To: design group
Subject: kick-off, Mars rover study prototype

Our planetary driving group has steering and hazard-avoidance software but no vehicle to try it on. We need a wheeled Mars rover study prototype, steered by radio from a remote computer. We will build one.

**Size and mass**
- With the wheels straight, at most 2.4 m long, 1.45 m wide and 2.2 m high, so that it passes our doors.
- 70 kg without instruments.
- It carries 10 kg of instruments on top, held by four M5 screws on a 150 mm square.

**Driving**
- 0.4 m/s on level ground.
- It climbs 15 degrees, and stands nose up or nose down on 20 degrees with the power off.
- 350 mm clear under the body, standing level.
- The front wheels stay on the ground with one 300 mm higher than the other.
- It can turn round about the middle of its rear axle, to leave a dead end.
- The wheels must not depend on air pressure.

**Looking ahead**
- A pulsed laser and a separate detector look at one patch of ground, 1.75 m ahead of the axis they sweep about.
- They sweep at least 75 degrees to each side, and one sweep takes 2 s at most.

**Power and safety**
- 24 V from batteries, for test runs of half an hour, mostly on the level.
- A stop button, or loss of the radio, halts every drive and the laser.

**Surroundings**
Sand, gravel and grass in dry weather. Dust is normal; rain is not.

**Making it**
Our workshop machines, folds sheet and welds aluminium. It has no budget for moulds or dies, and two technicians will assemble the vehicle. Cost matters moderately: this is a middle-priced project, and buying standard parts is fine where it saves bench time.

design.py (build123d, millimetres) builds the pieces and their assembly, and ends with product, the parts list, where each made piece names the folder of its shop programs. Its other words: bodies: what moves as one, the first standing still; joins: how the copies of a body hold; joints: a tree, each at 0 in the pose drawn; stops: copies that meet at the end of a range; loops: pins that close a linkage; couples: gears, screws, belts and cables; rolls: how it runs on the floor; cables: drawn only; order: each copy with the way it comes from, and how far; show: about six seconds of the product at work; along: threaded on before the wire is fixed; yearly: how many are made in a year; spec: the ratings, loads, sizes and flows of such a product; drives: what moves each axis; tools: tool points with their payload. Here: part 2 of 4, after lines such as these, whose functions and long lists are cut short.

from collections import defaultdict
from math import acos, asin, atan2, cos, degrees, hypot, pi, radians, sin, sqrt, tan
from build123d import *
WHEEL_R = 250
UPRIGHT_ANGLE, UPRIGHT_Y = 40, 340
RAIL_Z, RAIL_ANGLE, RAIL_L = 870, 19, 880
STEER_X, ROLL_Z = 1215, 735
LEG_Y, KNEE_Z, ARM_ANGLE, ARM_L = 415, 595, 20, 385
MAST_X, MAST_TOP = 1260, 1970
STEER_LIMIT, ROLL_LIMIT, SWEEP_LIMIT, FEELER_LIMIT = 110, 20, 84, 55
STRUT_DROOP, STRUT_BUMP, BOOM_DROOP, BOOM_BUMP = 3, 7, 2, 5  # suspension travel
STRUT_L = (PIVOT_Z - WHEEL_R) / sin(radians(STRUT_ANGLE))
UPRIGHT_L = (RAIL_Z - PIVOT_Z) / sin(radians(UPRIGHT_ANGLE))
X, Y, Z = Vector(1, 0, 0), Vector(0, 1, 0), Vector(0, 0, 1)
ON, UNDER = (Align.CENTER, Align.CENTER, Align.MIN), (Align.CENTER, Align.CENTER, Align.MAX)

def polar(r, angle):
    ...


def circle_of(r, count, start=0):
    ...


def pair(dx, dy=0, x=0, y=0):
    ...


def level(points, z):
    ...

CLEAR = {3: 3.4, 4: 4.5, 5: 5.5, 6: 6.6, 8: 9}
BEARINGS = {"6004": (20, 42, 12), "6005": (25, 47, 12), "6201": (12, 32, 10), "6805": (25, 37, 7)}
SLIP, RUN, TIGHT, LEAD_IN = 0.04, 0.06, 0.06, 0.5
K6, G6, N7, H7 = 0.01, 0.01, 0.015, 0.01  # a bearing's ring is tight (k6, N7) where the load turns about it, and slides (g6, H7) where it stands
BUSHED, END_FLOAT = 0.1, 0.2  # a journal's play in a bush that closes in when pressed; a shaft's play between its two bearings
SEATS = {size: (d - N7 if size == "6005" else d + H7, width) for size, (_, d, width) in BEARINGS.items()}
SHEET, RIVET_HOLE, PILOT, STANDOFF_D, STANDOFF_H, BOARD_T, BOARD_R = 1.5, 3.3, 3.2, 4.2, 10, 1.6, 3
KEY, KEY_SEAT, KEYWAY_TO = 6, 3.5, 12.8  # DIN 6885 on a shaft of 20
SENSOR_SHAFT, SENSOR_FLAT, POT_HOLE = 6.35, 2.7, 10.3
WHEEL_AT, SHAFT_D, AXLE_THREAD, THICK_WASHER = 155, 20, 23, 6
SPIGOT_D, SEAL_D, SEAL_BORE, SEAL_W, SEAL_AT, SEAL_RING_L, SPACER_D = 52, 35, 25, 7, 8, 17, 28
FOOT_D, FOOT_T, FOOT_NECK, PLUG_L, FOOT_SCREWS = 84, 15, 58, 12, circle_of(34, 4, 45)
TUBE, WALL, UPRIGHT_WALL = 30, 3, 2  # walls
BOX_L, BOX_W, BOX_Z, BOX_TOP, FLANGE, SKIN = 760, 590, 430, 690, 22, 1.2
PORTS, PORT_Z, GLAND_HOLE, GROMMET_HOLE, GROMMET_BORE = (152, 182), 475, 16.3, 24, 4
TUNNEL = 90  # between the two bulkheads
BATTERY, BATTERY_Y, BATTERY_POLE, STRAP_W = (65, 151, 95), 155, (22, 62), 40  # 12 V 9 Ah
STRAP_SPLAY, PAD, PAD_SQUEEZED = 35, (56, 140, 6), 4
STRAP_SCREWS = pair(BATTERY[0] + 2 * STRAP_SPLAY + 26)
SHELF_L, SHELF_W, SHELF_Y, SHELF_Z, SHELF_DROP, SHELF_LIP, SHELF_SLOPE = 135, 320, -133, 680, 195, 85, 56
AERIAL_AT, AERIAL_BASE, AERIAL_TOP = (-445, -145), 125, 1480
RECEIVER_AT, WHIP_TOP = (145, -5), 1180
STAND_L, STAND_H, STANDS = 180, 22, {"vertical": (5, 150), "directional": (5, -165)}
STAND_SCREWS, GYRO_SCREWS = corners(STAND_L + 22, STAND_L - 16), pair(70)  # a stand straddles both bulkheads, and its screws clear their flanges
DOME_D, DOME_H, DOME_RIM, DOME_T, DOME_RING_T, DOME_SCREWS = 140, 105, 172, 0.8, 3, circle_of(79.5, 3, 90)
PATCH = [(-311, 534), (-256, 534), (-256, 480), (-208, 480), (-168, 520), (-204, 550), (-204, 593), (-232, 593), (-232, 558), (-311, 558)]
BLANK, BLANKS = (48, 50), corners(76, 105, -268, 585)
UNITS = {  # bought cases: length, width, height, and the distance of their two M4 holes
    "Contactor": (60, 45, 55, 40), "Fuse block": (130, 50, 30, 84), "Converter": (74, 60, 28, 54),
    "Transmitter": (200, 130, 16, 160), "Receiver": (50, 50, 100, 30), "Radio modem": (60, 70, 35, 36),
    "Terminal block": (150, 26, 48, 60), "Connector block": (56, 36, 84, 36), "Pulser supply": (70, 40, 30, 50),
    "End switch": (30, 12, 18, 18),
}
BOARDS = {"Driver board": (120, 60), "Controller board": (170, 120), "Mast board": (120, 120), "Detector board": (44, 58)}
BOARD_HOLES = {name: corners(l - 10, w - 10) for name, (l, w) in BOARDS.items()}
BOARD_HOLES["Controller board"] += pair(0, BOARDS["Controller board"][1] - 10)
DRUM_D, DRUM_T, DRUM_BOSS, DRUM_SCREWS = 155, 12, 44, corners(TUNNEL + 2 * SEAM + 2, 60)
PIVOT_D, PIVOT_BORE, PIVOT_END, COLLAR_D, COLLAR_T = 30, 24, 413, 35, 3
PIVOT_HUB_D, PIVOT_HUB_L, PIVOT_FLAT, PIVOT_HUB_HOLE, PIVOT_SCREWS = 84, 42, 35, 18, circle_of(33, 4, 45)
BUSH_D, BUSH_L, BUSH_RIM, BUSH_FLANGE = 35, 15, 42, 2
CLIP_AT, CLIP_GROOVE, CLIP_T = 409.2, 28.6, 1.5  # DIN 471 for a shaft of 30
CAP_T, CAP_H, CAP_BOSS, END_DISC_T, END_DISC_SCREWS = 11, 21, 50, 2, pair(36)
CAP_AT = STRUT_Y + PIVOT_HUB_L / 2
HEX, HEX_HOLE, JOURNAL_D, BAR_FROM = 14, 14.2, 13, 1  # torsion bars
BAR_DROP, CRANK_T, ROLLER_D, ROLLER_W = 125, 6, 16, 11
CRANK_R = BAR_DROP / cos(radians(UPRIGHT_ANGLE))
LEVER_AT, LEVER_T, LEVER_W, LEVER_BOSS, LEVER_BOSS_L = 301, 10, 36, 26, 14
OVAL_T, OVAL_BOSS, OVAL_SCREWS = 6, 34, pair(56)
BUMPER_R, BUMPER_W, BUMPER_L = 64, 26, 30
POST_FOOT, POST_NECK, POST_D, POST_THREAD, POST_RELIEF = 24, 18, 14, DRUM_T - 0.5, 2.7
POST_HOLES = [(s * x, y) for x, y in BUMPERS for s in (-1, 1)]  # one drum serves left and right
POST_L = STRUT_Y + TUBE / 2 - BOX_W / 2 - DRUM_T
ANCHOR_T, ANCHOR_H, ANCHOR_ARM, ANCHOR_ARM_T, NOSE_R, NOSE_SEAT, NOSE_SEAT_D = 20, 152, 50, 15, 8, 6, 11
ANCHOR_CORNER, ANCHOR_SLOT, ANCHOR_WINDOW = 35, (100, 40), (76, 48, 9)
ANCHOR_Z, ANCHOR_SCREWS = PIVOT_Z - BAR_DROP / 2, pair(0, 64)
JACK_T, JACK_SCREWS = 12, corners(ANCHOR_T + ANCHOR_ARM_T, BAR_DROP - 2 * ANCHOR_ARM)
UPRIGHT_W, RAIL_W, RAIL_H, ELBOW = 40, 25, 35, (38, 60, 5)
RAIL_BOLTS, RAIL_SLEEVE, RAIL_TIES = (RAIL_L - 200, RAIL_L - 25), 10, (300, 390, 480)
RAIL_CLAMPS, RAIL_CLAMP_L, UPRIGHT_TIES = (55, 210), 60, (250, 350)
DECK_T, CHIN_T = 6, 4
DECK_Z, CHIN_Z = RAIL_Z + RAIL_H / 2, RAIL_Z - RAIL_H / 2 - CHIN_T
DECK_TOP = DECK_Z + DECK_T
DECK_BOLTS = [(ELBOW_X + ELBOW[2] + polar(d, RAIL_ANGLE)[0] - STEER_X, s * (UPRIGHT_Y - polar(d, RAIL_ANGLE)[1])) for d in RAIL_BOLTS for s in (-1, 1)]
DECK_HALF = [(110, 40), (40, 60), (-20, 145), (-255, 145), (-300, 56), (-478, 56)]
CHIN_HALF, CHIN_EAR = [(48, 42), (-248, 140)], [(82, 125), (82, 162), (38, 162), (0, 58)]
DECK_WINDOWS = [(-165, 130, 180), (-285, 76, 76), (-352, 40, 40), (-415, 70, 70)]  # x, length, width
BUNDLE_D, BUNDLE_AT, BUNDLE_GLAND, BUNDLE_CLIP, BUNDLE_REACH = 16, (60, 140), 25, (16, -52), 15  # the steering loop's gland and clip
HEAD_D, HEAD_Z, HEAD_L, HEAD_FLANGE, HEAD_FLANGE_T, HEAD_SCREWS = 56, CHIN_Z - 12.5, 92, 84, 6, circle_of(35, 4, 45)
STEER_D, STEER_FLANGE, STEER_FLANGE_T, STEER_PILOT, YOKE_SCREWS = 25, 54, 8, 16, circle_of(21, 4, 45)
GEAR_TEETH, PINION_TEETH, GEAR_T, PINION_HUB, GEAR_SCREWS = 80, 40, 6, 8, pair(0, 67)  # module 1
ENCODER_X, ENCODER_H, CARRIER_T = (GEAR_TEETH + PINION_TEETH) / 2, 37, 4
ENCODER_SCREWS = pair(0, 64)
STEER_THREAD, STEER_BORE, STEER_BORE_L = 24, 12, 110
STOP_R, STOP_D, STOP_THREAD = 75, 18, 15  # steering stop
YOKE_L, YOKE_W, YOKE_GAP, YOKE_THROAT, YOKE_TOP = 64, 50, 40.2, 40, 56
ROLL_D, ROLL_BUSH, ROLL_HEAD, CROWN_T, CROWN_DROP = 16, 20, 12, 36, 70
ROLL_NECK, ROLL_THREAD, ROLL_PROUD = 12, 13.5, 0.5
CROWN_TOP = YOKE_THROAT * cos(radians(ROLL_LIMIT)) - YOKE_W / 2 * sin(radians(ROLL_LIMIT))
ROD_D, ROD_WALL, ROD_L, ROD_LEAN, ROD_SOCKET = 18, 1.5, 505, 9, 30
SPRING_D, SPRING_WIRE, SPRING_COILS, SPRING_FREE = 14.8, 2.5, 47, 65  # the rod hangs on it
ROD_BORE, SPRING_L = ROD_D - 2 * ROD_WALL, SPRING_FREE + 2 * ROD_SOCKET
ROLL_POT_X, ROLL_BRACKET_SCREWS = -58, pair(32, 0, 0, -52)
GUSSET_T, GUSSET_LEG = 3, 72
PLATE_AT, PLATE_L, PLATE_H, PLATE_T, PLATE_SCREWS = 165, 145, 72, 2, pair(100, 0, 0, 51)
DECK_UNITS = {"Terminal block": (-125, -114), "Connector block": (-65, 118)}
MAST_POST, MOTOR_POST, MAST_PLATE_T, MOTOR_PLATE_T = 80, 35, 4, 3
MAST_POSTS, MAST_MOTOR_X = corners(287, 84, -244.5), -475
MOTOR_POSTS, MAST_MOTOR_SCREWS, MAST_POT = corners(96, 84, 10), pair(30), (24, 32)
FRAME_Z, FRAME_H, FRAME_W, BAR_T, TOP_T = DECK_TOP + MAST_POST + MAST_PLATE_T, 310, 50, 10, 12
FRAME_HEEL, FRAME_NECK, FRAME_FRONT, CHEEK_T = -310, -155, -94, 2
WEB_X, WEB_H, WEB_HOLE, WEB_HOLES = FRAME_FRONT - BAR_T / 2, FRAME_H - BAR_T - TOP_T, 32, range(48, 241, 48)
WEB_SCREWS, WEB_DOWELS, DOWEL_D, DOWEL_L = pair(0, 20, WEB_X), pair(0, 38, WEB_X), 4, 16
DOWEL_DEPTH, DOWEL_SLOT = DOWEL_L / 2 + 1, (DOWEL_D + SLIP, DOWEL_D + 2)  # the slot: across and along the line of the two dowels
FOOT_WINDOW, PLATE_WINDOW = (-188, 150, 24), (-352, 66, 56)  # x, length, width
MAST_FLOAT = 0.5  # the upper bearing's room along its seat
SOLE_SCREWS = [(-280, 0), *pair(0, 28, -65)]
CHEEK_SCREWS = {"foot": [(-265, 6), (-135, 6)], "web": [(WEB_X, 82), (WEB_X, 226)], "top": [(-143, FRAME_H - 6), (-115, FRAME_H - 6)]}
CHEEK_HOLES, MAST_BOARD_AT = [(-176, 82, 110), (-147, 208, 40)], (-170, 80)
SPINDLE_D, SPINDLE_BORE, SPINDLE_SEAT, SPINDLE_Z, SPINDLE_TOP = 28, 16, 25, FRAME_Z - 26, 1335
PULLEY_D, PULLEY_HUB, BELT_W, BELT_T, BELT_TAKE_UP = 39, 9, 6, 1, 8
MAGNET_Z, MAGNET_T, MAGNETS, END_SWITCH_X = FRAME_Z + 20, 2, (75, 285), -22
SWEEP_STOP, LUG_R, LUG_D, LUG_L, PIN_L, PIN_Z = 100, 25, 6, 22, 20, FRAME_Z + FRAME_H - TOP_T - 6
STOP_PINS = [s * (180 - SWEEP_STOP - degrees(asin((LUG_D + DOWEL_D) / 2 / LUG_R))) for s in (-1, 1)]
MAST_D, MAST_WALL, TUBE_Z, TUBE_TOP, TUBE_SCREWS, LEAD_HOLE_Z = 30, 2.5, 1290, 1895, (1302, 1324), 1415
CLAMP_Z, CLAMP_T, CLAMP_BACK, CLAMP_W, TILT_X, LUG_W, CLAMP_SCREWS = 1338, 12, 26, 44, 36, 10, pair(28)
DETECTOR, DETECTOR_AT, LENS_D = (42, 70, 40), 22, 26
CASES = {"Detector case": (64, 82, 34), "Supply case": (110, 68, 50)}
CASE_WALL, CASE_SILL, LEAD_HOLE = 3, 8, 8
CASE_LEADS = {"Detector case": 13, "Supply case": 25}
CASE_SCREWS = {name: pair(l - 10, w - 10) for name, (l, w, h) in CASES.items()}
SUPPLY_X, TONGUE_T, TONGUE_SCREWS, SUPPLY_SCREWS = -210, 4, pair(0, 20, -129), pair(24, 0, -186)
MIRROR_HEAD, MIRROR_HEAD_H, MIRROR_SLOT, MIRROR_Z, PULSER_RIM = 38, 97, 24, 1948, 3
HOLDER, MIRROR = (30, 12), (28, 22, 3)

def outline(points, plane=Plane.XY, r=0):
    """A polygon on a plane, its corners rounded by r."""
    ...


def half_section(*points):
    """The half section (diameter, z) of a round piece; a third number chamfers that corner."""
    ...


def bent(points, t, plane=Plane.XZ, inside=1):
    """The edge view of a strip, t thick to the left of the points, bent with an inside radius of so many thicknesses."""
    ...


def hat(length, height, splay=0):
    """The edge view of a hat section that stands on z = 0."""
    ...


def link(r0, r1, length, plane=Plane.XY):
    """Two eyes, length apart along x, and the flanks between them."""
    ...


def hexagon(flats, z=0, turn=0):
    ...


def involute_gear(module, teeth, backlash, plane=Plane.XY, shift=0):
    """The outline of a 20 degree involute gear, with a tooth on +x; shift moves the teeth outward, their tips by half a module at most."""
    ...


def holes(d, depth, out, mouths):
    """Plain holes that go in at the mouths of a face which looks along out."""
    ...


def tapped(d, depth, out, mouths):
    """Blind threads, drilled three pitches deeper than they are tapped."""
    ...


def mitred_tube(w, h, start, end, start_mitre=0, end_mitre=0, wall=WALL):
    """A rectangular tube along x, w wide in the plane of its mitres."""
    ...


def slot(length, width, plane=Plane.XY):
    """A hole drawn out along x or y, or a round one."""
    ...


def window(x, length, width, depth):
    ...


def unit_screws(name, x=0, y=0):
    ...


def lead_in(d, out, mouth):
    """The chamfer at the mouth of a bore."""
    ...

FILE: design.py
def make_battery_strap():
    """A hat over the battery, and a spine that hooks over its ends."""
    top, end = BATTERY[2] + PAD_SQUEEZED + SHEET, BATTERY[1] / 2 + SHEET + 0.5
    with BuildPart() as strap:
        extrude(hat(BATTERY[0] + 2 * SHEET, top, STRAP_SPLAY), STRAP_W / 2, both=True)
        extrude(bent([(end, top - FLANGE), (end, top), (-end, top), (-end, top - FLANGE)], SHEET, Plane.YZ), 12, both=True)
        holes(CLEAR[4], SHEET, -Z, level(STRAP_SCREWS, 0))
    return strap.part


def make_gyro_stand():
    with BuildPart() as stand:
        extrude(hat(STAND_L, STAND_H), STAND_L / 2, both=True)
        holes(CLEAR[4], SHEET, -Z, level(STAND_SCREWS, 0))
        holes(CLEAR[4], SHEET, Z, level(GYRO_SCREWS, STAND_H))
        holes(PILOT, SHEET, Z, level(DOME_SCREWS, STAND_H))
        holes(GROMMET_HOLE, SHEET, Z, [(0, 0, STAND_H)])
    return stand.part


def make_dome():
    r, waist, bend = DOME_D / 2, DOME_H - DOME_D / 2, 3
    with BuildPart() as dome:
        with BuildSketch(Plane.XZ):
            with BuildLine():
                for inset in (0, DOME_T):
                    CenterArc((0, waist), r - inset, 0, 90)
                    Line((r - inset, waist), (r - inset, bend + DOME_T))
                    CenterArc((r + bend, bend + DOME_T), bend + inset, 180, 90)
                Polyline((r + bend, 0), (DOME_RIM / 2, 0), (DOME_RIM / 2, DOME_T), (r + bend, DOME_T))
                Line((0, DOME_H), (0, DOME_H - DOME_T))
            make_face()
        revolve(axis=Axis.Z)
        holes(CLEAR[4], DOME_T, -Z, level(DOME_SCREWS, 0))
    return dome.part


def make_dome_ring():
    """It clamps the dome's brim."""
    with BuildPart() as ring:
        Cylinder(DOME_RIM / 2, DOME_RING_T, align=ON)
        holes(DOME_D + 6.5, DOME_RING_T, -Z, [(0, 0, 0)])
        holes(CLEAR[4], DOME_RING_T, -Z, level(DOME_SCREWS, 0))
    return ring.part


def make_side_patch():
    # a light plate on the right side
    with BuildPart() as patch:
        extrude(outline(PATCH, r=2), SHEET)
    return patch.part


def make_blanking_plate():
    # four light plates on the left side
    with BuildPart() as plate:
        with BuildSketch():
            RectangleRounded(*BLANK, 2)
        extrude(amount=SHEET)
    return plate.part


# ================================================================ suspension
def make_pivot_drum():
    boss = UPRIGHT_Y - PIVOT_HUB_L / 2 - BUSH_FLANGE - BOX_W / 2 - 0.1
    with BuildPart() as drum:
        revolve(half_section((COLLAR_D + 1, 0), (DRUM_D, 0, LEAD_IN), (DRUM_D, DRUM_T, 2), (DRUM_BOSS, DRUM_T), (DRUM_BOSS, boss, LEAD_IN), (PIVOT_D, boss),
                             (PIVOT_D, COLLAR_T, LEAD_IN), (COLLAR_D + 1, COLLAR_T)), Axis.Z)
        holes(6, DRUM_T, -Z, level(DRUM_SCREWS, 0))
        holes(12, DRUM_T, -Z, level(POST_HOLES, 0))
    return drum.part


def make_pivot_stub():
    seat, groove, end = UPRIGHT_Y - PIVOT_HUB_L / 2 - BUSH_FLANGE - BOX_W / 2, CLIP_AT - BOX_W / 2, PIVOT_END - BOX_W / 2
    with BuildPart() as stub:
        revolve(half_section((PIVOT_BORE, 0, LEAD_IN), (COLLAR_D, 0, LEAD_IN), (COLLAR_D, COLLAR_T), (PIVOT_D + TIGHT, COLLAR_T), (PIVOT_D + TIGHT, seat - 2), (PIVOT_D - BUSHED, seat - 1),
                             (PIVOT_D - BUSHED, groove), (CLIP_GROOVE, groove), (CLIP_GROOVE, groove + 1.6), (PIVOT_D - BUSHED, groove + 1.6),
                             (PIVOT_D - BUSHED, end, LEAD_IN), (PIVOT_BORE, end, LEAD_IN)), Axis.Z)
    return stub.part


def make_pivot_hub():
    """The hub of a strut or of a boom member; the tube is welded to its flat."""
    with BuildPart() as hub:
        Cylinder(PIVOT_HUB_D / 2, PIVOT_HUB_L)
        split(bisect_by=Plane.YZ.offset(PIVOT_FLAT), keep=Keep.BOTTOM)
        Cylinder(BUSH_D / 2, PIVOT_HUB_L, mode=Mode.SUBTRACT)
        for s in (-1, 1):
            lead_in(BUSH_D, Z * s, (0, 0, s * PIVOT_HUB_L / 2))
        tapped(6, 15, Z, level(PIVOT_SCREWS, PIVOT_HUB_L / 2))
        holes(PIVOT_HUB_HOLE, PIVOT_HUB_L, Z, level(circle_of(30, 4)[1:], PIVOT_HUB_L / 2))  # they save weight
    return hub.part


def flanged_bush(bore, d, length, rim):
    with BuildPart() as bush:
        revolve(half_section((bore, BUSH_FLANGE, LEAD_IN), (rim, BUSH_FLANGE, 0.3), (rim, 0), (d + TIGHT, 0), (d + TIGHT, -length, LEAD_IN), (bore, -length, 0.3)), Axis.Z)
    return bush.part


def make_pivot_bush():
    return flanged_bush(PIVOT_D, BUSH_D, BUSH_L, BUSH_RIM)


def make_pivot_cap():
    """It takes the strut's torque to the rear torsion bar."""
    recess = PIVOT_END - CAP_AT + 1
    with BuildPart() as cap:
        revolve(half_section((BUSH_RIM + 0.2, 0, LEAD_IN), (PIVOT_HUB_D, 0, LEAD_IN), (PIVOT_HUB_D, CAP_T, 1), (CAP_BOSS, CAP_T), (CAP_BOSS, CAP_H, LEAD_IN), (0, CAP_H),
                             (0, recess), (BUSH_RIM + 0.2, recess)), Axis.Z)
        extrude(hexagon(HEX_HOLE), CAP_H, mode=Mode.SUBTRACT)
        holes(CLEAR[6], CAP_T, -Z, level(circle_of(hypot(*PIVOT_SCREWS[0]), 4), 0))
        tapped(4, 8, Z, level(END_DISC_SCREWS, CAP_H))
    return cap.part


def make_end_disc():
    with BuildPart() as disc:
        Cylinder(CAP_BOSS / 2, END_DISC_T, align=ON)
        holes(CLEAR[4], END_DISC_T, -Z, level(END_DISC_SCREWS, 0))
    return disc.part


def torsion_bar_ends(end):
    return half_section((0, BAR_FROM), (JOURNAL_D, BAR_FROM, 1), (JOURNAL_D, ANCHOR_T / 2), (HEX + 3, ANCHOR_T / 2, 1.5), (HEX + 3, end, 2), (0, end))


def torsion_bar(end):
    with BuildPart() as bar:
        extrude(hexagon(HEX), end)
        revolve(torsion_bar_ends(end), Axis.Z, mode=Mode.INTERSECT)
    return bar.part


def make_rear_torsion_bar():
    return torsion_bar(CAP_AT + CAP_H - 0.2)


def make_front_torsion_bar():
    return torsion_bar(LEVER_AT + LEVER_T)


def make_anchor_plate():
    with BuildPart() as plate:
        with BuildSketch() as plan:
            Rectangle(TUNNEL, ANCHOR_H)
            chamfer(plan.vertices(), ANCHOR_CORNER)
            SlotOverall(*ANCHOR_SLOT, rotation=90, mode=Mode.SUBTRACT)
            RectangleRounded(*ANCHOR_WINDOW, mode=Mode.SUBTRACT)
        extrude(amount=ANCHOR_T / 2, both=True)
        holes(JOURNAL_D + 0.5, ANCHOR_T, Z, level(pair(0, BAR_DROP), ANCHOR_T / 2))
        for e in (-1, 1):
            tapped(8, 18, X * e, [(e * TUNNEL / 2, y, 0) for _, y in ANCHOR_SCREWS])
    return plate.part


def make_anchor_arm():
    with BuildPart() as arm:
        extrude(link(16, NOSE_R, ANCHOR_ARM), ANCHOR_ARM_T)
        extrude(hexagon(HEX_HOLE), ANCHOR_ARM_T, mode=Mode.SUBTRACT)
        for s in (-1, 1):  # the jack screw's tip sits in one seat, and keeps the arm from walking along its bar
            holes(NOSE_SEAT_D, NOSE_R, Y * s, [(ANCHOR_ARM, s * (NOSE_SEAT + NOSE_R), ANCHOR_ARM_T / 2)])
    return arm.part


def make_jack_block():
    """Its four screws press on the anchor arms and set the ride height."""
    with BuildPart() as block:
        with BuildSketch():
            RectangleRounded(60, 88, 12)
        extrude(amount=JACK_T)
        holes(8, JACK_T, -Z, level(JACK_SCREWS, 0))
        holes(CLEAR[8], JACK_T, -Z, level(ANCHOR_SCREWS, 0))
    return block.part


def make_boom_crank():
    with BuildPart() as crank:
        with BuildSketch():
            Circle(PIVOT_HUB_D / 2)
            add(link(20, 11, CRANK_R))
        extrude(amount=CRANK_T)
        holes(DRUM_BOSS + 2, CRANK_T, -Z, [(0, 0, 0)])
        holes(CLEAR[6], CRANK_T, -Z, level(PIVOT_SCREWS, 0))
        holes(6, CRANK_T, -Z, [(CRANK_R, 0, 0)])
    return crank.part


def roller_reach(lift):
    """How far the crank's roller is from the front torsion bar when the boom is lifted by so many degrees."""
    x, z = polar(CRANK_R, UPRIGHT_ANGLE - 90 + lift)
    return hypot(x, z + BAR_DROP)


def make_torsion_lever():
    """The ends of its slot are the boom's stops."""
    near, far = roller_reach(-BOOM_DROOP) + 0.1, roller_reach(BOOM_BUMP) - 0.1
    with BuildPart() as lever:
        extrude(link(LEVER_W / 2, 15, far), LEVER_T)
        revolve(half_section((0, 0), (LEVER_BOSS - RUN, 0), (LEVER_BOSS - RUN, -LEVER_BOSS_L, LEAD_IN), (0, -LEVER_BOSS_L)), Axis.Z)
        with BuildSketch():
            SlotCenterPoint(((near + far) / 2, 0), (far, 0), ROLLER_D + 0.2)
        extrude(amount=LEVER_T, mode=Mode.SUBTRACT)
        extrude(hexagon(HEX_HOLE, turn=30), LEVER_BOSS_L, both=True, mode=Mode.SUBTRACT)
        holes(5, LEVER_W / 2, -X, [(-LEVER_W / 2, 0, LEVER_T / 2)])
    return lever.part


def make_lever_bearing():
    with BuildPart() as bearing:
        for way in (X, -X):
            extrude(link(20, 8, OVAL_SCREWS[1][0], Plane((0, 0, 0), way, Z)), OVAL_T)
        Cylinder(OVAL_BOSS / 2, LEVER_BOSS_L - OVAL_T, align=UNDER)
        holes(LEVER_BOSS, LEVER_BOSS_L, Z, [(0, 0, OVAL_T)])
        lead_in(LEVER_BOSS, Z, (0, 0, OVAL_T))
        holes(5, OVAL_T, -Z, level(OVAL_SCREWS, 0))
    return bearing.part


def make_bumper_post():
    """Its own M12 thread draws its broad foot against the drum; a tommy bar goes through the cross hole."""
    nose = POST_L - BUMPER_L
    with BuildPart() as post:
        revolve(half_section((0, -POST_THREAD), (12, -POST_THREAD, 1.2), (12, -POST_RELIEF), (9.4, -POST_RELIEF), (9.4, 0), (POST_FOOT, 0, 0.3), (POST_FOOT, 10),
                             (POST_NECK, nose - 20), (POST_NECK, nose, LEAD_IN), (POST_D, nose), (POST_D, POST_L, 1), (0, POST_L)), Axis.Z)
        holes(6, POST_NECK, X, [(POST_NECK / 2, 0, nose - 10)])
    return post.part


def make_rear_strut():
    with BuildPart() as strut:
        mitred_tube(TUBE, TUBE, PIVOT_FLAT, STRUT_L - FOOT_NECK)
    return strut.part


# ================================================================ boom and steering head
def make_boom_upright():
    with BuildPart() as upright:
        mitred_tube(UPRIGHT_W, TUBE, PIVOT_FLAT, UPRIGHT_L, end_mitre=UPRIGHT_ANGLE, wall=UPRIGHT_WALL)
    return upright.part


def make_elbow_plate():
    with BuildPart() as plate:
        with BuildSketch():
            RectangleRounded(*ELBOW[:2], 3)
            Circle(4, mode=Mode.SUBTRACT)  # vents the upright
        extrude(amount=ELBOW[2])
    return plate.part


def make_boom_rail():
    with BuildPart() as rail:
        mitred_tube(RAIL_W, RAIL_H, 0, RAIL_L, start_mitre=RAIL_ANGLE)
        holes(RAIL_SLEEVE + 0.1, RAIL_H, Z, [(x, 0, RAIL_H / 2) for x in RAIL_BOLTS])
        holes(PILOT, RAIL_W, Y, [(x, RAIL_W / 2, 0) for x in RAIL_CLAMPS])
    return rail.part


def make_rail_clamp():
    # two saddles on each rail, next to the elbow
    side, top = RAIL_W / 2 + SHEET, RAIL_H / 2 + 2 * SHEET
    with BuildPart() as clamp:
        extrude(bent([(side, -RAIL_H / 2), (side, top), (-side, top), (-side, -RAIL_H / 2)], SHEET, Plane.YZ), RAIL_CLAMP_L / 2, both=True)
        holes(CLEAR[4], 2 * side, Y, [(0, side, 0)])
    return clamp.part


def both_halves(half):
    return half + [(x, -y) for x, y in half[::-1]]


def make_deck():
    mast = MAST_X - STEER_X
    with BuildPart() as deck:
        extrude(outline(both_halves(DECK_HALF), r=12), DECK_T)
        holes(HEAD_D, DECK_T, -Z, [(0, 0, 0)])
        for opening in DECK_WINDOWS:
            window(*opening, DECK_T)
        holes(CLEAR[6], DECK_T, -Z, level(DECK_BOLTS, 0))
        holes(8.4, DECK_T, -Z, [(-STOP_R, 0, 0)])
        holes(5, DECK_T, -Z, level(HEAD_SCREWS + [(mast + x, y) for x, y in MAST_POSTS] + [(mast + MAST_MOTOR_X + x, y) for x, y in MOTOR_POSTS], 0))
        holes(CLEAR[4], DECK_T, -Z, level([p for name, at in DECK_UNITS.items() for p in unit_screws(name, *at)], 0))
    return deck.part


def make_chin_plate():
    """Under the rails; it holds the lower end of the steering housing, the steering stop and the steering loop."""
    nose, *rest = both_halves(CHIN_HALF)
    with BuildPart() as plate:
        extrude(outline([nose, *CHIN_EAR, *rest], r=12), CHIN_T)
        for x, y, d in [(0, 0, HEAD_D), (DECK_WINDOWS[0][0], 0, DECK_WINDOWS[0][1]), (-STOP_R, 0, STOP_D + 0.3), (*BUNDLE_AT, BUNDLE_GLAND + 0.3)]:
            holes(d, CHIN_T, -Z, [(x, y, 0)])
        holes(CLEAR[6], CHIN_T, -Z, level(DECK_BOLTS, 0))
        holes(CLEAR[3], CHIN_T, -Z, level(GEAR_SCREWS, 0))
    return plate.part


def make_steering_housing():
    (seat, width), flange = SEATS["6005"], DECK_TOP - HEAD_Z
    with BuildPart() as housing:
        revolve(half_section((seat, 0, LEAD_IN), (HEAD_D - RUN, 0, 1), (HEAD_D - RUN, flange), (HEAD_FLANGE, flange, LEAD_IN), (HEAD_FLANGE, flange + HEAD_FLANGE_T, LEAD_IN),
                             (HEAD_D, flange + HEAD_FLANGE_T), (HEAD_D, HEAD_L, 1), (seat, HEAD_L, LEAD_IN), (seat, HEAD_L - width), (seat - 5, HEAD_L - width),
                             (seat - 5, width), (seat, width)), Axis.Z)
        holes(CLEAR[5], HEAD_FLANGE_T, -Z, level(HEAD_SCREWS, flange))
    return housing.part


def make_steering_shaft():
    low = HEAD_Z - ROLL_Z - YOKE_TOP - CARRIER_T
    high = low + HEAD_L - 0.5
    with BuildPart() as shaft:
        revolve(half_section((0, -10), (STEER_PILOT - SLIP, -10, LEAD_IN), (STEER_PILOT - SLIP, 0), (STEER_FLANGE, 0, LEAD_IN), (STEER_FLANGE, STEER_FLANGE_T, LEAD_IN),
                             (30, STEER_FLANGE_T), (30, low), (STEER_D - G6, low), (STEER_D - G6, high, LEAD_IN), (13, high), (13, high + 4), (16, high + 4),
                             (16, high + 4 + STEER_THREAD, 1.5), (0, high + 4 + STEER_THREAD)), Axis.Z)
        holes(CLEAR[5], STEER_FLANGE_T, -Z, level(YOKE_SCREWS, 0))
        holes(STEER_BORE, STEER_BORE_L, -Z, [(0, 0, -10)])
    return shaft.part


def make_bearing_spacer():
    """Between the steering bearings' inner rings, so that the nut doesn't load their balls."""
    length = HEAD_L - 2 * BEARINGS["6005"][2]
    with BuildPart() as spacer:
        revolve(half_section((STEER_D + 1, 0, 0.3), (30, 0), (30, length), (STEER_D + 1, length, 0.3)), Axis.Z)
    return spacer.part


def make_clamp_washer():
    with BuildPart() as washer:
        revolve(half_section((16.5, 0), (30, 0), (30, THICK_WASHER, 1), (16.5, THICK_WASHER)), Axis.Z)
    return washer.part


def make_steering_stop():
    """A post over an M8 thread, with a cross hole for a tommy bar near its far end."""
    length = DECK_Z - ROLL_Z - YOKE_TOP + 1.5
    with BuildPart() as post:
        revolve(half_section((0, 0), (STOP_D, 0, LEAD_IN), (STOP_D, length, LEAD_IN), (0, length)), Axis.Z)
        tapped(8, STOP_THREAD, -Z, [(0, 0, 0)])
        holes(4, STOP_D, X, [(STOP_D / 2, 0, length - 10)])
    return post.part


def make_steering_gear():
    with BuildPart() as gear:
        extrude(involute_gear(1, GEAR_TEETH, 0.1), GEAR_T, dir=Z)
        holes(HEAD_D, GEAR_T, -Z, [(0, 0, 0)])
        holes(3, GEAR_T, -Z, level(GEAR_SCREWS, 0))
    return gear.part


def make_pinion():
    with BuildPart() as pinion:
        extrude(involute_gear(1, PINION_TEETH, 0.1, plane=Plane.XY.offset(PINION_HUB)), GEAR_T, dir=Z)
        revolve(half_section((0, 0), (16, 0, LEAD_IN), (16, PINION_HUB), (0, PINION_HUB)), Axis.Z)
        holes(SENSOR_SHAFT, PINION_HUB + GEAR_T, -Z, [(0, 0, 0)])
        holes(3, 8, X, [(8, 0, PINION_HUB / 2)])
    return pinion.part


def make_encoder_carrier():
    """Its two shoulders meet the steering stop."""
    shoulder = polar(STOP_R, 180 - STEER_LIMIT)[0] + STOP_D / 2
    with BuildPart() as carrier:
        with BuildSketch():
            Circle(YOKE_L / 2)
            add(outline(both_halves([(ENCODER_X + 22, 50), (ENCODER_X - 8, STOP_R + 5), (shoulder, STOP_R + 5), (shoulder, YOKE_L / 2), (-4, YOKE_L / 2)]), r=4))
        extrude(amount=CARRIER_T)
        holes(STEER_PILOT + 0.2, CARRIER_T, -Z, [(0, 0, 0)])
        holes(CLEAR[5], CARRIER_T, -Z, level(YOKE_SCREWS, 0))
        holes(CLEAR[4], CARRIER_T, -Z, [(ENCODER_X, y, 0) for _, y in ENCODER_SCREWS])
    return carrier.part


def make_yoke():
    """Its origin is on the roll axis, which runs along x."""
    with BuildPart() as yoke:
        with BuildSketch(Plane.YZ):
            Circle(YOKE_W / 2)
            Rectangle(YOKE_W, YOKE_TOP, align=(Align.CENTER, Align.MIN))
        extrude(amount=YOKE_L / 2, both=True)
        Box(YOKE_GAP, YOKE_W, 2 * YOKE_THROAT, mode=Mode.SUBTRACT)
        for d, e in ((ROLL_D, -1), (ROLL_NECK, 1)):
            holes(d, YOKE_L / 2, X * e, [(e * YOKE_L / 2, 0, 0)])
        lead_in(ROLL_D, -X, (-YOKE_L / 2, 0, 0))
        holes(STEER_PILOT, YOKE_TOP - YOKE_THROAT, Z, [(0, 0, YOKE_TOP)])
        holes(5, YOKE_TOP - YOKE_THROAT, Z, level(YOKE_SCREWS, YOKE_TOP))
    return yoke.part


def make_roll_pin():
    """Its nut draws the shoulder against the yoke's front ear; the roll sensor's shaft sits in its head."""
    shoulder, relief = -ROLL_PROUD - (YOKE_L + YOKE_GAP) / 2, -YOKE_L - 2.5
    with BuildPart() as pin:
        revolve(half_section((0, ROLL_HEAD), (24, ROLL_HEAD, LEAD_IN), (24, 0), (ROLL_D - BUSHED, 0), (ROLL_D - BUSHED, shoulder, 0.3), (ROLL_NECK - SLIP, shoulder),
                             (ROLL_NECK - SLIP, -YOKE_L, LEAD_IN), (7.8, -YOKE_L), (7.8, relief), (10, relief), (10, relief - ROLL_THREAD, 1), (0, relief - ROLL_THREAD)), Axis.Z)
        holes(SENSOR_SHAFT + 0.05, 10, Z, [(0, 0, ROLL_HEAD)])
        holes(4, 12, X, [(12, 0, ROLL_HEAD - 5)])
    return pin.part


def make_roll_bush():
    return flanged_bush(ROLL_D, ROLL_BUSH, 14, 28)


def make_arch_crown():
    """The keystone of the front axle; its shoulders meet the yoke at the ends of the roll."""
    reach, rise = polar(ARM_L, ARM_ANGLE)
    seat, along = Vector(LEG_Y - reach, KNEE_Z + rise - ROLL_Z), Vector(polar(TUBE / 2 + 4, 90 - ARM_ANGLE))
    half = [(16, -CROWN_DROP), ((seat - along).X, (seat - along).Y), ((seat + along).X, (seat + along).Y), (48, CROWN_TOP)]
    with BuildPart() as crown:
        extrude(outline(half + [(-y, z) for y, z in half[::-1]], Plane.YZ), CROWN_T / 2, both=True)
        holes(ROLL_BUSH, CROWN_T, X, [(CROWN_T / 2, 0, 0)])
        for e in (-1, 1):
            lead_in(ROLL_BUSH, X * e, (e * CROWN_T / 2, 0, 0))
        with Locations(Pos(0, 0, -CROWN_DROP) * Rot(0, ROD_LEAN, 0)):
            Cylinder(ROD_BORE / 2, 2 * ROD_SOCKET, mode=Mode.SUBTRACT)
            with Locations((0, 0, ROD_SOCKET)):
                Cone(ROD_BORE / 2, 0, 0.3 * ROD_BORE, align=ON, mode=Mode.SUBTRACT)
        tapped(4, 10, -X, [(-CROWN_T / 2, y, z) for y, z in ROLL_BRACKET_SCREWS])
        tapped(4, 10, X, [(CROWN_T / 2, *BUNDLE_CLIP)])
    return crown.part


def make_roll_sensor_bracket():
    with BuildPart() as bracket:
        extrude(bent([(-CROWN_T / 2, -62), (-CROWN_T / 2, -34), (ROLL_POT_X + SHEET, -34), (ROLL_POT_X + SHEET, 16)], SHEET), 23, both=True)
        holes(CLEAR[4], SHEET, X, [(-CROWN_T / 2, y, z) for y, z in ROLL_BRACKET_SCREWS])
        holes(POT_HOLE, SHEET, -X, [(ROLL_POT_X, 0, 0)])
    return bracket.part


KNEE_MITRE = (90 - ARM_ANGLE) / 2


def make_arch_arm():
    with BuildPart() as arm:
        mitred_tube(TUBE, TUBE, 0, ARM_L, start_mitre=-KNEE_MITRE)
        holes(PILOT, TUBE, Z, [(PLATE_AT + x, 0, TUBE / 2) for x, _ in PLATE_SCREWS])
    return arm.part


def make_arch_leg():
    with BuildPart() as leg:
        mitred_tube(TUBE, TUBE, 0, KNEE_Z - WHEEL_R - FOOT_NECK, start_mitre=-KNEE_MITRE)
    return leg.part

def make_knee_gusset():
    """Its origin is the knee; x halves the angle between arm and leg."""
    along, across = Vector(polar(1, 90 - KNEE_MITRE)), Vector(polar(1, 180 - KNEE_MITRE))
    inset = TUBE / 2 - 4
    ends = [along * GUSSET_LEG + across * d for d in (-TUBE / 2 - 4, inset)]
    half = [(v.X, v.Y) for v in ends]
    with BuildPart() as gusset:
        extrude(outline(half + [(-inset / cos(radians(KNEE_MITRE)), 0)] + [(x, -y) for x, y in half[::-1]], r=3), GUSSET_T)
    return gusset.part


def make_driver_plate():
    """It hangs under an arm of the arch and shields a front motor's driver."""
    with BuildPart() as plate:
        with BuildSketch():
            with Locations((0, (TUBE - 4) / 2)):
                RectangleRounded(PLATE_L, PLATE_H + TUBE - 4, 8)
        extrude(amount=PLATE_T)
        holes(CLEAR[4], PLATE_T, -Z, level(PLATE_SCREWS, 0))
        holes(STANDOFF_D, PLATE_T, -Z, level(BOARD_HOLES["Driver board"], 0))
        holes(18, PLATE_T, -Z, [(x, 12, 0) for x in (-36, 0, 36)])
        holes(8, PLATE_T, -Z, [(x, -16, 0) for x in (-36, 0, 36)])
    return plate.part


def make_feeler_rod():
    # a plain rod that hangs under the crown on a spring, gives way to rocks and works nothing
    with BuildPart() as rod:
        Cylinder(ROD_D / 2, ROD_L, align=UNDER)
        holes(ROD_BORE, ROD_L, Z, [(0, 0, 0)])
    return rod.part


def make_rod_spring():
    """Its coils press on each other and keep the rod straight, until a rock bends them open."""
    rise = SPRING_L - SPRING_WIRE  # the coils are drawn a hair apart
    with BuildPart() as spring:
        with BuildLine():
            coil = Helix(rise / SPRING_COILS, rise, (SPRING_D - SPRING_WIRE) / 2, (0, 0, SPRING_WIRE / 2))
        with BuildSketch(Plane(coil @ 0, z_dir=coil % 0)):
            Circle(SPRING_WIRE / 2)
        sweep(is_frenet=True)
    return spring.part


# ================================================================ mast
def make_mast_plate():
    with BuildPart() as plate:
        extrude(outline(both_halves([(42, 30), (-70, 54), (-400, 54)]), r=10), MAST_PLATE_T)
        holes(SPINDLE_SEAT + 5, MAST_PLATE_T, -Z, [(0, 0, 0)])
        for opening in (FOOT_WINDOW, PLATE_WINDOW):
            window(*opening, MAST_PLATE_T)
        holes(CLEAR[5], MAST_PLATE_T, -Z, level(MAST_POSTS + SOLE_SCREWS + WEB_SCREWS, 0))
        holes(CLEAR[4], MAST_PLATE_T, -Z, [(END_SWITCH_X, y, 0) for y, _ in unit_screws("End switch")])
    return plate.part


def make_motor_plate():
    """It slides on its posts to tension the belt."""
    with BuildPart() as plate:
        with BuildSketch():
            with Locations((10, 0)):
                RectangleRounded(120, 102, 8)
            with Locations(*MOTOR_POSTS):
                SlotCenterToCenter(BELT_TAKE_UP, CLEAR[5], mode=Mode.SUBTRACT)
        extrude(amount=MOTOR_PLATE_T)
        holes(CLEAR[4], MOTOR_PLATE_T, -Z, level(MAST_MOTOR_SCREWS, 0))
        holes(POT_HOLE, MOTOR_PLATE_T, -Z, level([(0, 0), MAST_POT], 0))
    return plate.part


def bearing_bar(back, t, seat_side, screws, room=0):
    """A bar with a round nose and a seat for a mast bearing on one side; it is dowelled to the web, and the cheeks are screwed to its edges."""
    seat, width = SEATS["6805"]
    mouth = (0, 0, t if seat_side > 0 else 0)
    Cylinder(FRAME_W / 2, t, align=ON)
    Box(-back, FRAME_W, t, align=(Align.MAX, Align.CENTER, Align.MIN))
    holes(SPINDLE_D + 5, t, -Z, [(0, 0, 0)])
    holes(seat, width + room, Z * seat_side, [mouth])
    lead_in(seat, Z * seat_side, mouth)
    locating, clocking = level(WEB_DOWELS, mouth[2])  # one dowel locates the bar; the other, in a slot, only keeps it from turning
    holes(DOWEL_D, t, Z * seat_side, [locating])
    extrude(slot(*DOWEL_SLOT, Plane(clocking, X, Z * seat_side)), -DOWEL_DEPTH, mode=Mode.SUBTRACT)
    for s in (-1, 1):
        tapped(4, 9, Y * s, [(x, s * FRAME_W / 2, z) for x, z in screws])


def make_bracket_foot():
    with BuildPart() as foot:
        bearing_bar(FRAME_HEEL, BAR_T, 1, CHEEK_SCREWS["foot"])
        window(*FOOT_WINDOW, BAR_T)
        holes(5, BAR_T, -Z, level(SOLE_SCREWS, 0))
        holes(CLEAR[5], BAR_T, -Z, level(WEB_SCREWS, 0))
        holes(CLEAR[4], BAR_T, -Z, [(END_SWITCH_X, y, 0) for y, _ in unit_screws("End switch")])
    return foot.part


def make_bracket_top():
    with BuildPart() as top:
        bearing_bar(FRAME_NECK, TOP_T, -1, [(x, z - FRAME_H + TOP_T) for x, z in CHEEK_SCREWS["top"]], MAST_FLOAT)
        holes(LUG_D, TOP_T, -Z, [(-LUG_R, 0, 0)])
        holes(CLEAR[5], TOP_T, -Z, level(WEB_SCREWS, 0))
        holes(4, TOP_T, -Z, level(TONGUE_SCREWS, 0))
    return top.part


def make_bracket_web():
    with BuildPart() as web:
        Box(BAR_T, FRAME_W, WEB_H, align=ON)
        holes(WEB_HOLE, BAR_T, X, [(BAR_T / 2, 0, z) for z in WEB_HOLES])
        for s, z in ((-1, 0), (1, WEB_H)):
            tapped(5, 14, Z * s, [(0, y, z) for _, y in WEB_SCREWS])
            holes(DOWEL_D, DOWEL_DEPTH, Z * s, [(0, y, z) for _, y in WEB_DOWELS])
            tapped(4, 9, Y * s, [(0, s * FRAME_W / 2, at - BAR_T) for _, at in CHEEK_SCREWS["web"]])
    return web.part


def make_bracket_cheek():
    with BuildPart() as cheek:
        extrude(outline([(FRAME_HEEL, 0), (FRAME_FRONT + 2, 0), (FRAME_FRONT + 2, FRAME_H), (FRAME_NECK, FRAME_H), (FRAME_HEEL, BAR_T)], r=2), CHEEK_T)
        for x, y, d in CHEEK_HOLES:
            holes(d, CHEEK_T, -Z, [(x, y, 0)])
        holes(CLEAR[4], CHEEK_T, -Z, level(sum(CHEEK_SCREWS.values(), []), 0))
        holes(STANDOFF_D, CHEEK_T, -Z, [(MAST_BOARD_AT[0] + x, MAST_BOARD_AT[1] + y, 0) for x, y in BOARD_HOLES["Mast board"]])
    return cheek.part


def make_mast_spindle():
    low, high, seat = FRAME_Z + BAR_T, FRAME_Z + FRAME_H - TOP_T, SPINDLE_SEAT + K6
    with BuildPart() as spindle:
        revolve(half_section((SPINDLE_BORE, SPINDLE_Z), (SPINDLE_SEAT - SLIP, SPINDLE_Z, LEAD_IN), (SPINDLE_SEAT - SLIP, low - 9), (seat, low - 8), (seat, low),
                             (SPINDLE_D, low), (SPINDLE_D, high), (seat, high), (seat, high + 8), (SPINDLE_SEAT - 0.2, high + 9),
                             (SPINDLE_SEAT - 0.2, SPINDLE_TOP, 1), (SPINDLE_BORE, SPINDLE_TOP)), Axis.Z)
        holes(4, SPINDLE_D / 2, Y, [(0, SPINDLE_D / 2, z) for z in TUBE_SCREWS])
        for angle in STOP_PINS:
            holes(DOWEL_D, SPINDLE_D / 2, Vector(polar(1, angle)), [(*polar(SPINDLE_D / 2, angle), PIN_Z)])
        for angle in MAGNETS:
            with Locations(Plane((*polar(SPINDLE_D / 2 - MAGNET_T, angle), MAGNET_Z), z_dir=polar(-1, angle)).location):
                Cylinder(6.1 / 2, MAGNET_T, align=UNDER, mode=Mode.SUBTRACT)
                Cone(6.1 / 2, 0, 1.8, align=ON, mode=Mode.SUBTRACT)
    return spindle.part


def make_mast_tube():
    with BuildPart() as tube:
        revolve(half_section((MAST_D - 2 * MAST_WALL, TUBE_Z), (MAST_D, TUBE_Z), (MAST_D, TUBE_TOP), (MAST_D - 2 * MAST_WALL, TUBE_TOP)), Axis.Z)
        holes(CLEAR[4], MAST_D / 2, Y, [(0, MAST_D / 2, z) for z in TUBE_SCREWS])
        holes(LEAD_HOLE + 2, MAST_D / 2, -X, [(-MAST_D / 2, 0, LEAD_HOLE_Z)])
    return tube.part


def make_detector_clamp():
    """The detector tilts on the lug in front; the electronics hang behind."""
    with BuildPart() as clamp:
        with BuildSketch() as plan:
            Polygon(*both_halves([(TILT_X + 7, LUG_W / 2), (CLAMP_W / 2, LUG_W / 2), (CLAMP_W / 2, CLAMP_W / 2), (-CLAMP_BACK, CLAMP_W / 2)]), align=None)
            fillet(plan.vertices(), 3.5)
        extrude(amount=CLAMP_T)
        holes(MAST_D + 0.2, CLAMP_T, -Z, [(0, 0, 0)])
        lead_in(MAST_D + 0.2, -Z, (0, 0, 0))
        holes(5, CLAMP_W / 2, Y, [(0, CLAMP_W / 2, CLAMP_T / 2)])
        holes(CLEAR[5], LUG_W, Y, [(TILT_X, LUG_W / 2, CLAMP_T / 2)])
        tapped(4, 8, -X, [(-CLAMP_BACK, y, CLAMP_T / 2) for y, _ in CLAMP_SCREWS])
    return clamp.part


def make_detector_housing():
    """Its origin is the tilt screw; it looks along x."""
    length, height, width = DETECTOR
    front = DETECTOR_AT + length
    with BuildPart() as housing:
        with BuildSketch():
            with Locations((DETECTOR_AT + length / 2, 0)):
                RectangleRounded(length, height, 3)
        extrude(amount=width / 2, both=True)
        with BuildSketch(Plane.XY.offset(LUG_W / 2)) as ear:
            SlotCenterPoint((DETECTOR_AT / 2, 0), (0, 0), 16)
            with Locations((DETECTOR_AT + 5, 0)):
                Rectangle(10, 40)
            fillet(ear.vertices().filter_by(lambda v: abs(v.X - DETECTOR_AT) < 0.1 and abs(v.Y) < 10), 7)
        extrude(amount=(width - LUG_W) / 2)
        holes(5, width, Z, [(0, 0, width / 2)])
        holes(LENS_D + 0.1, length - 8, X, [(front, 0, 0)])
        holes(4, width / 2, Z, [(front - 10, 0, width / 2)])
        holes(LEAD_HOLE, width / 2, -Z, [(DETECTOR_AT + 15, 0, -width / 2)])
    return housing.part


def case_body(name, sill):
    """A milled case, open toward +z, with a boss in each corner; its wall at -y is sill thick."""
    length, width, height = CASES[name]
    with BuildPart() as case:
        with BuildSketch():
            RectangleRounded(length, width, 3)
        extrude(amount=height)
        with BuildSketch(Plane.XY.offset(CASE_WALL)) as room:
            with Locations((0, (sill - CASE_WALL) / 2)):
                Rectangle(length - 2 * CASE_WALL, width - CASE_WALL - sill)
            chamfer(room.vertices(), 9)
            fillet(room.vertices(), 8.5)
        extrude(amount=height, mode=Mode.SUBTRACT)
        tapped(3, 8, Z, level(CASE_SCREWS[name], height))
        for e in (-1, 1):
            holes(LEAD_HOLE, CASE_WALL, X * e, [(e * length / 2, 0, CASE_LEADS[name])])
    return case.part


def make_detector_case():
    with BuildPart() as case:
        add(case_body("Detector case", CASE_WALL))
        holes(CLEAR[4], CASE_WALL, -Z, level(CLAMP_SCREWS, 0))
    return case.part


def make_supply_case():
    _, width, height = CASES["Supply case"]
    with BuildPart() as case:
        add(case_body("Supply case", CASE_SILL))
        holes(CLEAR[4], CASE_WALL, -Z, level(unit_screws("Pulser supply"), 0))
        holes(4, CASE_SILL, -Y, [(x - SUPPLY_X, -width / 2, height / 2) for x, _ in SUPPLY_SCREWS])
    return case.part


def case_lid(name, standoffs=()):
    with BuildPart() as lid:
        with BuildSketch():
            RectangleRounded(*CASES[name][:2], 3)
        extrude(amount=SHEET)
        holes(CLEAR[3], SHEET, -Z, level(CASE_SCREWS[name], 0))
        if standoffs:
            holes(STANDOFF_D, SHEET, -Z, level(standoffs, 0))
    return lid.part


def make_detector_lid():
    return case_lid("Detector case", BOARD_HOLES["Detector board"])


def make_supply_lid():
    return case_lid("Supply case")


def make_supply_tongue():
    with BuildPart() as tongue:
        extrude(outline(both_halves([(-118, 20), (-206, 20)]), r=4), TONGUE_T)
        holes(CLEAR[4], TONGUE_T, -Z, level(TONGUE_SCREWS + SUPPLY_SCREWS, 0))
    return tongue.part


def make_mirror_head():
    """Its origin is the mirror's tilt axis; the beam comes up the bore and leaves by the window."""
    top = MAST_TOP - MIRROR_Z
    bottom, socket = top - MIRROR_HEAD_H, TUBE_TOP + PULSER_RIM - MIRROR_Z
    with BuildPart() as head:
        with BuildSketch(Plane.YZ):
            with Locations((0, top - MIRROR_HEAD_H / 2)):
                RectangleRounded(MIRROR_HEAD, MIRROR_HEAD_H, 2)
            with Locations((0, (top + socket) / 2)):
                RectangleRounded(MIRROR_SLOT, top - socket - 8, 6.5, mode=Mode.SUBTRACT)
        extrude(amount=MIRROR_HEAD / 2, both=True)
        holes(MAST_D + 0.2, socket - bottom, -Z, [(0, 0, bottom)])
        lead_in(MAST_D + 0.2, -Z, (0, 0, bottom))
        holes(10, -bottom, -Z, [(0, 0, bottom)])
        holes(CLEAR[4], MIRROR_HEAD, Y, [(0, MIRROR_HEAD / 2, 0)])
        holes(4, MIRROR_HEAD / 2, -X, [(-MIRROR_HEAD / 2, 0, bottom + 10)])
    return head.part


def make_mirror_holder():
    with BuildPart() as holder:
        Box(HOLDER[0], MIRROR_SLOT - RUN, HOLDER[1])
        for s in (-1, 1):
            tapped(4, 7, Y * s, [(0, s * (MIRROR_SLOT - RUN) / 2, 0)])
    return holder.part


# ================================================================ boards, bare
def bare_board(name):
    with BuildPart() as board:
        with BuildSketch():
            RectangleRounded(*BOARDS[name], BOARD_R)
        extrude(amount=BOARD_T)
        holes(3.2, BOARD_T, -Z, level(BOARD_HOLES[name], 0))
    return board.part


def make_driver_board():
    return bare_board("Driver board")


def make_controller_board():
    return bare_board("Controller board")


def make_mast_board():
    return bare_board("Mast board")


def make_detector_board():
    return bare_board("Detector board")


# ================================================================ bought parts
def make_unit(name):
    """A cased unit that stands on z = 0, over two M4 holes."""
    with BuildPart() as unit:
        Box(*UNITS[name][:3], align=ON)
        fillet(unit.edges().filter_by(Axis.Z), 2)
        holes(4, 12, -Z, level(unit_screws(name), 0))
        if name in ("Terminal block", "Fuse block"):
            with Locations((0, 0, UNITS[name][2])), GridLocations(14, 0, UNITS[name][0] // 14, 1):
                Box(10, UNITS[name][1], 8, align=UNDER, mode=Mode.SUBTRACT)
    return unit.part


def make_battery():
    with BuildPart() as battery:
        Box(*BATTERY, align=ON)
        fillet(battery.edges().group_by(Axis.Z)[-1], 2)
        with Locations(*level(pair(2 * BATTERY_POLE[0], 0, 0, BATTERY_POLE[1]), BATTERY[2])):
            Box(6.3, 10, 5, align=ON)
    return battery.part


def make_gyro(d, height, base, post=0):
    """A can on a round base; the directional gyro has a guard post on its rim."""
    with BuildPart() as gyro:
        revolve(half_section((0, 0), (base, 0), (base, 6, 1), (d, 6), (d, height, 4), (0, height)), Axis.Z)
        if post:
            with Locations((base / 2 - 7, 0)):
                Cylinder(4, post, align=ON)
        holes(4, 12, -Z, level(GYRO_SCREWS, 0))
    return gyro.part


def make_aerial():
    top = AERIAL_TOP - SHELF_Z
    with BuildPart() as aerial:
        revolve(half_section((0, 0), (28, 0), (28, 20, 3), (20, 20), (20, AERIAL_BASE - 22), (24, AERIAL_BASE - 20), (24, AERIAL_BASE, 5), (4, AERIAL_BASE), (2.5, top), (0, top)), Axis.Z)
        holes(6, 14, -Z, [(0, 0, 0)])
    return aerial.part


def make_receiver():
    height = UNITS["Receiver"][2]
    with BuildPart() as receiver:
        add(make_unit("Receiver"))
        revolve(half_section((0, height), (9, height), (9, height + 12, 2), (2.5, height + 12), (2, WHIP_TOP - BOX_TOP), (0, WHIP_TOP - BOX_TOP)), Axis.Z)
    return receiver.part


def make_panel_switch(knob, height):
    with BuildPart() as switch:
        revolve(half_section((0, -40), (20, -40), (20, -14), (22, -14), (22, 0), (29, 0), (29, 8, 1), (14, 8), (14, 12), (knob, 12), (knob, height, 3), (0, height)), Axis.Z)
    return switch.part


def make_isolator():
    """Its case lies behind the wall, which begins at z = 0; neck and key stand out."""
    with BuildPart() as switch:
        revolve(half_section((0, -36), (38, -36, 2), (38, 0), (22, 0), (22, 12, 1), (10, 12), (10, 20), (0, 20)), Axis.Z)
        with Locations((0, 0, 18)):
            Box(5, 20, 20, align=ON)
    return switch.part


def make_charge_socket():
    with BuildPart() as socket:
        revolve(half_section((0, -28), (20, -28), (20, -14), (22, -14), (22, 0), (29, 0), (29, 3), (26, 3), (26, 16, 2), (0, 16)), Axis.Z)
    return socket.part


def make_steering_encoder():
    """A right-angle head with the encoder's can along -y."""
    with BuildPart() as can:
        revolve(half_section((0, 0), (28, 0), (28, 62), (42, 62, 1), (42, 130, 1), (36, 130), (36, 165, 2), (14, 165), (14, 175), (0, 175)), Axis.Z)
    with BuildPart() as encoder:
        Box(40, 90, ENCODER_H, align=ON)
        fillet(encoder.edges().filter_by(Axis.Z), 4)
        add(Pos(0, 0, 22) * Rot(90, 0, 0) * can.part)
        holes(SENSOR_SHAFT, 9, Z, [(0, 0, ENCODER_H)])
        holes(4, 10, -Z, level(ENCODER_SCREWS, 0))
    return encoder.part


def make_potentiometer():
    with BuildPart() as pot:
        revolve(half_section((0, -16), (24, -16, 1), (24, 0), (10, 0), (10, 8), (SENSOR_SHAFT, 8), (SENSOR_SHAFT, -8), (0, -8)), Axis.Z)
    return pot.part


def make_mast_gearmotor():
    with BuildPart() as motor:
        Box(46, 32, 28, align=UNDER)
        with Locations(Pos(20, 0, -18) * Rot(0, 90, 0)):
            Cylinder(15, 85, align=ON)
        holes(SENSOR_SHAFT, 9, Z, [(0, 0, 0)])
        holes(4, 10, Z, level(MAST_MOTOR_SCREWS, 0))
    return motor.part


def make_pulley(bore):
    """A flanged T5 pulley of 25 teeth."""
    # pulleys and belt are drawn without their teeth
    top = PULLEY_HUB + BELT_W + 1
    with BuildPart() as pulley:
        revolve(half_section((bore, 0), (bore + 10, 0), (bore + 10, PULLEY_HUB - 1), (PULLEY_D + 5, PULLEY_HUB - 1), (PULLEY_D + 5, PULLEY_HUB), (PULLEY_D, PULLEY_HUB),
                             (PULLEY_D, top), (PULLEY_D + 5, top), (PULLEY_D + 5, top + 1), (bore, top + 1)), Axis.Z)
        holes(3, bore / 2 + 5, X, [(bore / 2 + 5, 0, 4)])
    return pulley.part


def make_belt():
    with BuildPart() as belt:
        with BuildSketch():
            SlotCenterToCenter(-MAST_MOTOR_X, PULLEY_D + 2 * BELT_T)
            SlotCenterToCenter(-MAST_MOTOR_X, PULLEY_D, mode=Mode.SUBTRACT)
        extrude(amount=BELT_W)
    return belt.part


def make_laser_pulser():
    with BuildPart() as pulser:
        revolve(half_section((0, -150), (24.6, -150, 1), (24.6, 0), (MAST_D, 0), (MAST_D, PULSER_RIM), (9, PULSER_RIM), (9, 1), (0, 1)), Axis.Z)
    return pulser.part


def make_photodetector():
    with BuildPart() as lens:
        revolve(half_section((0, -20), (LENS_D, -20, 1), (LENS_D, 0), (34, 0), (34, 10, 1), (22, 10), (22, 22), (18, 22), (18, 19), (0, 19)), Axis.Z)
    return lens.part


def make_mirror():
    with BuildPart() as glass:
        Box(*MIRROR, align=UNDER)
    return glass.part


def make_ring(bore, d, height):
    """Washers, seals, sleeves, standoffs and magnets."""
    with BuildPart() as ring:
        revolve(half_section((bore, 0), (d, 0), (d, height), (bore, height)), Axis.Z)
    return ring.part


def make_bearing_ring(size, outer):
    # sealed on both sides; balls, cage and seals are left out
    bore, d, width = BEARINGS[size]
    race = bore + 0.32 * (d - bore)
    with BuildPart() as ring:
        edge = d if outer else bore
        revolve(half_section((race, 0), (edge, 0, 0.4), (edge, width, 0.4), (race, width)), Axis.Z)
    return ring.part


def make_seal_ring():
    """Pressed on the wheel shaft, it is the lip seal's track."""
    with BuildPart() as ring:
        revolve(half_section((SHAFT_D, 0, 0.3), (SEAL_BORE, 0, 0.3), (SEAL_BORE, SEAL_RING_L, 0.3), (SHAFT_D, SEAL_RING_L, 0.3)), Axis.Z)
    return ring.part


def make_key(length, width=KEY):
    # drawn without the interference of its seat
    with BuildPart() as key:
        extrude(slot(length, width), width)
    return key.part


def make_bumper():
    """A whole face of it meets the strut."""
    with BuildPart() as pad:
        with BuildSketch():
            RectangleRounded(BUMPER_W, BUMPER_W, 2)
            Circle((POST_D + 0.1) / 2, mode=Mode.SUBTRACT)
        extrude(amount=BUMPER_L)
    return pad.part


def make_grommet(bore=GROMMET_BORE, hole=GROMMET_HOLE, wall=SHEET):
    rim = hole + 3
    with BuildPart() as grommet:
        revolve(half_section((bore, 2, 1), (rim, 2, 1), (rim, 0), (hole, 0), (hole, -wall), (rim, -wall), (rim, -wall - 2, 1), (bore, -wall - 2, 1)), Axis.Z)
    return grommet.part


def make_gland(d, bore, length):
    # its insert is drawn open; the cap closes it on the cable
    with BuildPart() as gland:
        revolve(half_section((0, -length), (d, -length, 1), (d, 0), (d - 0.8, 0), (d - 0.8, 5.5), (d + 5.2, 5.5), (d + 5.2, 19), (d - 0.8, 25), (0, 25)), Axis.Z)
        extrude(hexagon(d + 3), 3.5)
        holes(bore, 25 + length, Z, [(0, 0, 25)])
    return gland.part


def make_bundle_clip():
    """A lined P-clip on z = 0, with its screw at the origin; the bundle runs along y."""
    with BuildPart() as clip:
        Box(BUNDLE_REACH, 12, SHEET, align=(Align.MIN, Align.CENTER, Align.MIN))
        Cylinder(6, SHEET, align=ON)
        with Locations(Pos(BUNDLE_REACH, 0, BUNDLE_D / 2 + 2) * Rot(90, 0, 0)):
            Cylinder(BUNDLE_D / 2 + 1.8, 12)
            Cylinder(BUNDLE_D / 2, 12, mode=Mode.SUBTRACT)
        holes(CLEAR[4], SHEET, -Z, [(0, 0, 0)])
    return clip.part


def make_battery_pad():
    """Squeezed by a third, it presses the battery up into its strap."""
    with BuildPart() as pad:
        Box(*PAD, align=ON)
    return pad.part


def make_rod_plug():
    bore = ROD_BORE - 0.3
    with BuildPart() as plug:
        revolve(half_section((0, -4), (ROD_D, -4, 2.5), (ROD_D, 0), (bore, 0), (bore, 12, 1), (0, 12)), Axis.Z)
    return plug.part


def make_cable_tie(width, height):
    """Round a tube of the boom and the harness on its +x side."""
    inside = outline(both_halves([(width / 2 + 11, 7), (width / 2, height / 2), (-width / 2, height / 2)]))
    with BuildPart() as tie:
        with BuildSketch():
            offset(inside, 1.2)
            add(inside, mode=Mode.SUBTRACT)
        extrude(amount=2.4, both=True)
    return tie.part


def make_circlip():
    with BuildPart() as clip:
        add(make_ring(CLIP_GROOVE, 36, CLIP_T))
        with Locations((PIVOT_D / 2, 0, 0)):
            Box(10, 4, 2 * CLIP_T, mode=Mode.SUBTRACT)
    return clip.part


def make_cam_follower():
    with BuildPart() as follower:
        revolve(half_section((0, -16), (6, -16, LEAD_IN), (6, 0), (12, 0), (12, 0.6), (ROLLER_D, 0.6), (ROLLER_D, 0.6 + ROLLER_W, LEAD_IN), (0, 0.6 + ROLLER_W)), Axis.Z)
    return follower.part


def make_hex_spacer(length):
    with BuildPart() as spacer:
        extrude(hexagon(13), length)
        Cylinder(2.5, DECK_T, align=UNDER)
        holes(5, 12, Z, [(0, 0, length)])
    return spacer.part


HEX_KEY = {"cap": {3: 2.5, 4: 3, 5: 4, 6: 5, 8: 6}, "button": {3: 2, 4: 2.5, 5: 3, 6: 4}}
CAP_HEAD = {3: 5.5, 4: 7, 5: 8.5, 6: 10, 8: 13}
SPANNER = {4: 7, 6: 10, 8: 13, 10: 16, 12: 18, 16: 24, 22: 27, 25: 32}


def shank(d, length):
    return (0, -length), (d, -length, 0.12 * d), (d, 0)


def make_cap_screw(d, length):
    with BuildPart() as screw:
        revolve(half_section(*shank(d, length), (CAP_HEAD[d], 0), (CAP_HEAD[d], d, 0.1 * d), (0, d)), Axis.Z)
        extrude(hexagon(HEX_KEY["cap"][d], 0.45 * d), d, mode=Mode.SUBTRACT)
    return screw.part


def make_button_screw(d, length):
    with BuildPart() as screw:
        revolve(half_section(*shank(d, length), (1.9 * d, 0), (1.9 * d, 0.1 * d), (1.5 * d, 0.35 * d), (0.8 * d, 0.55 * d), (0, 0.55 * d)), Axis.Z)
        extrude(hexagon(HEX_KEY["button"][d], 0.2 * d), d, mode=Mode.SUBTRACT)
    return screw.part


def make_set_screw(d, length):
    with BuildPart() as screw:
        revolve(half_section(*shank(d, length), (0, 0)), Axis.Z)
        extrude(hexagon(d / 2), -d / 2, mode=Mode.SUBTRACT)
    return screw.part


def make_dowel(d, length):
    with BuildPart() as pin:
        revolve(half_section((0, 0), (d, 0, 0.1 * d), (d, length, 0.1 * d), (0, length)), Axis.Z)
    return pin.part
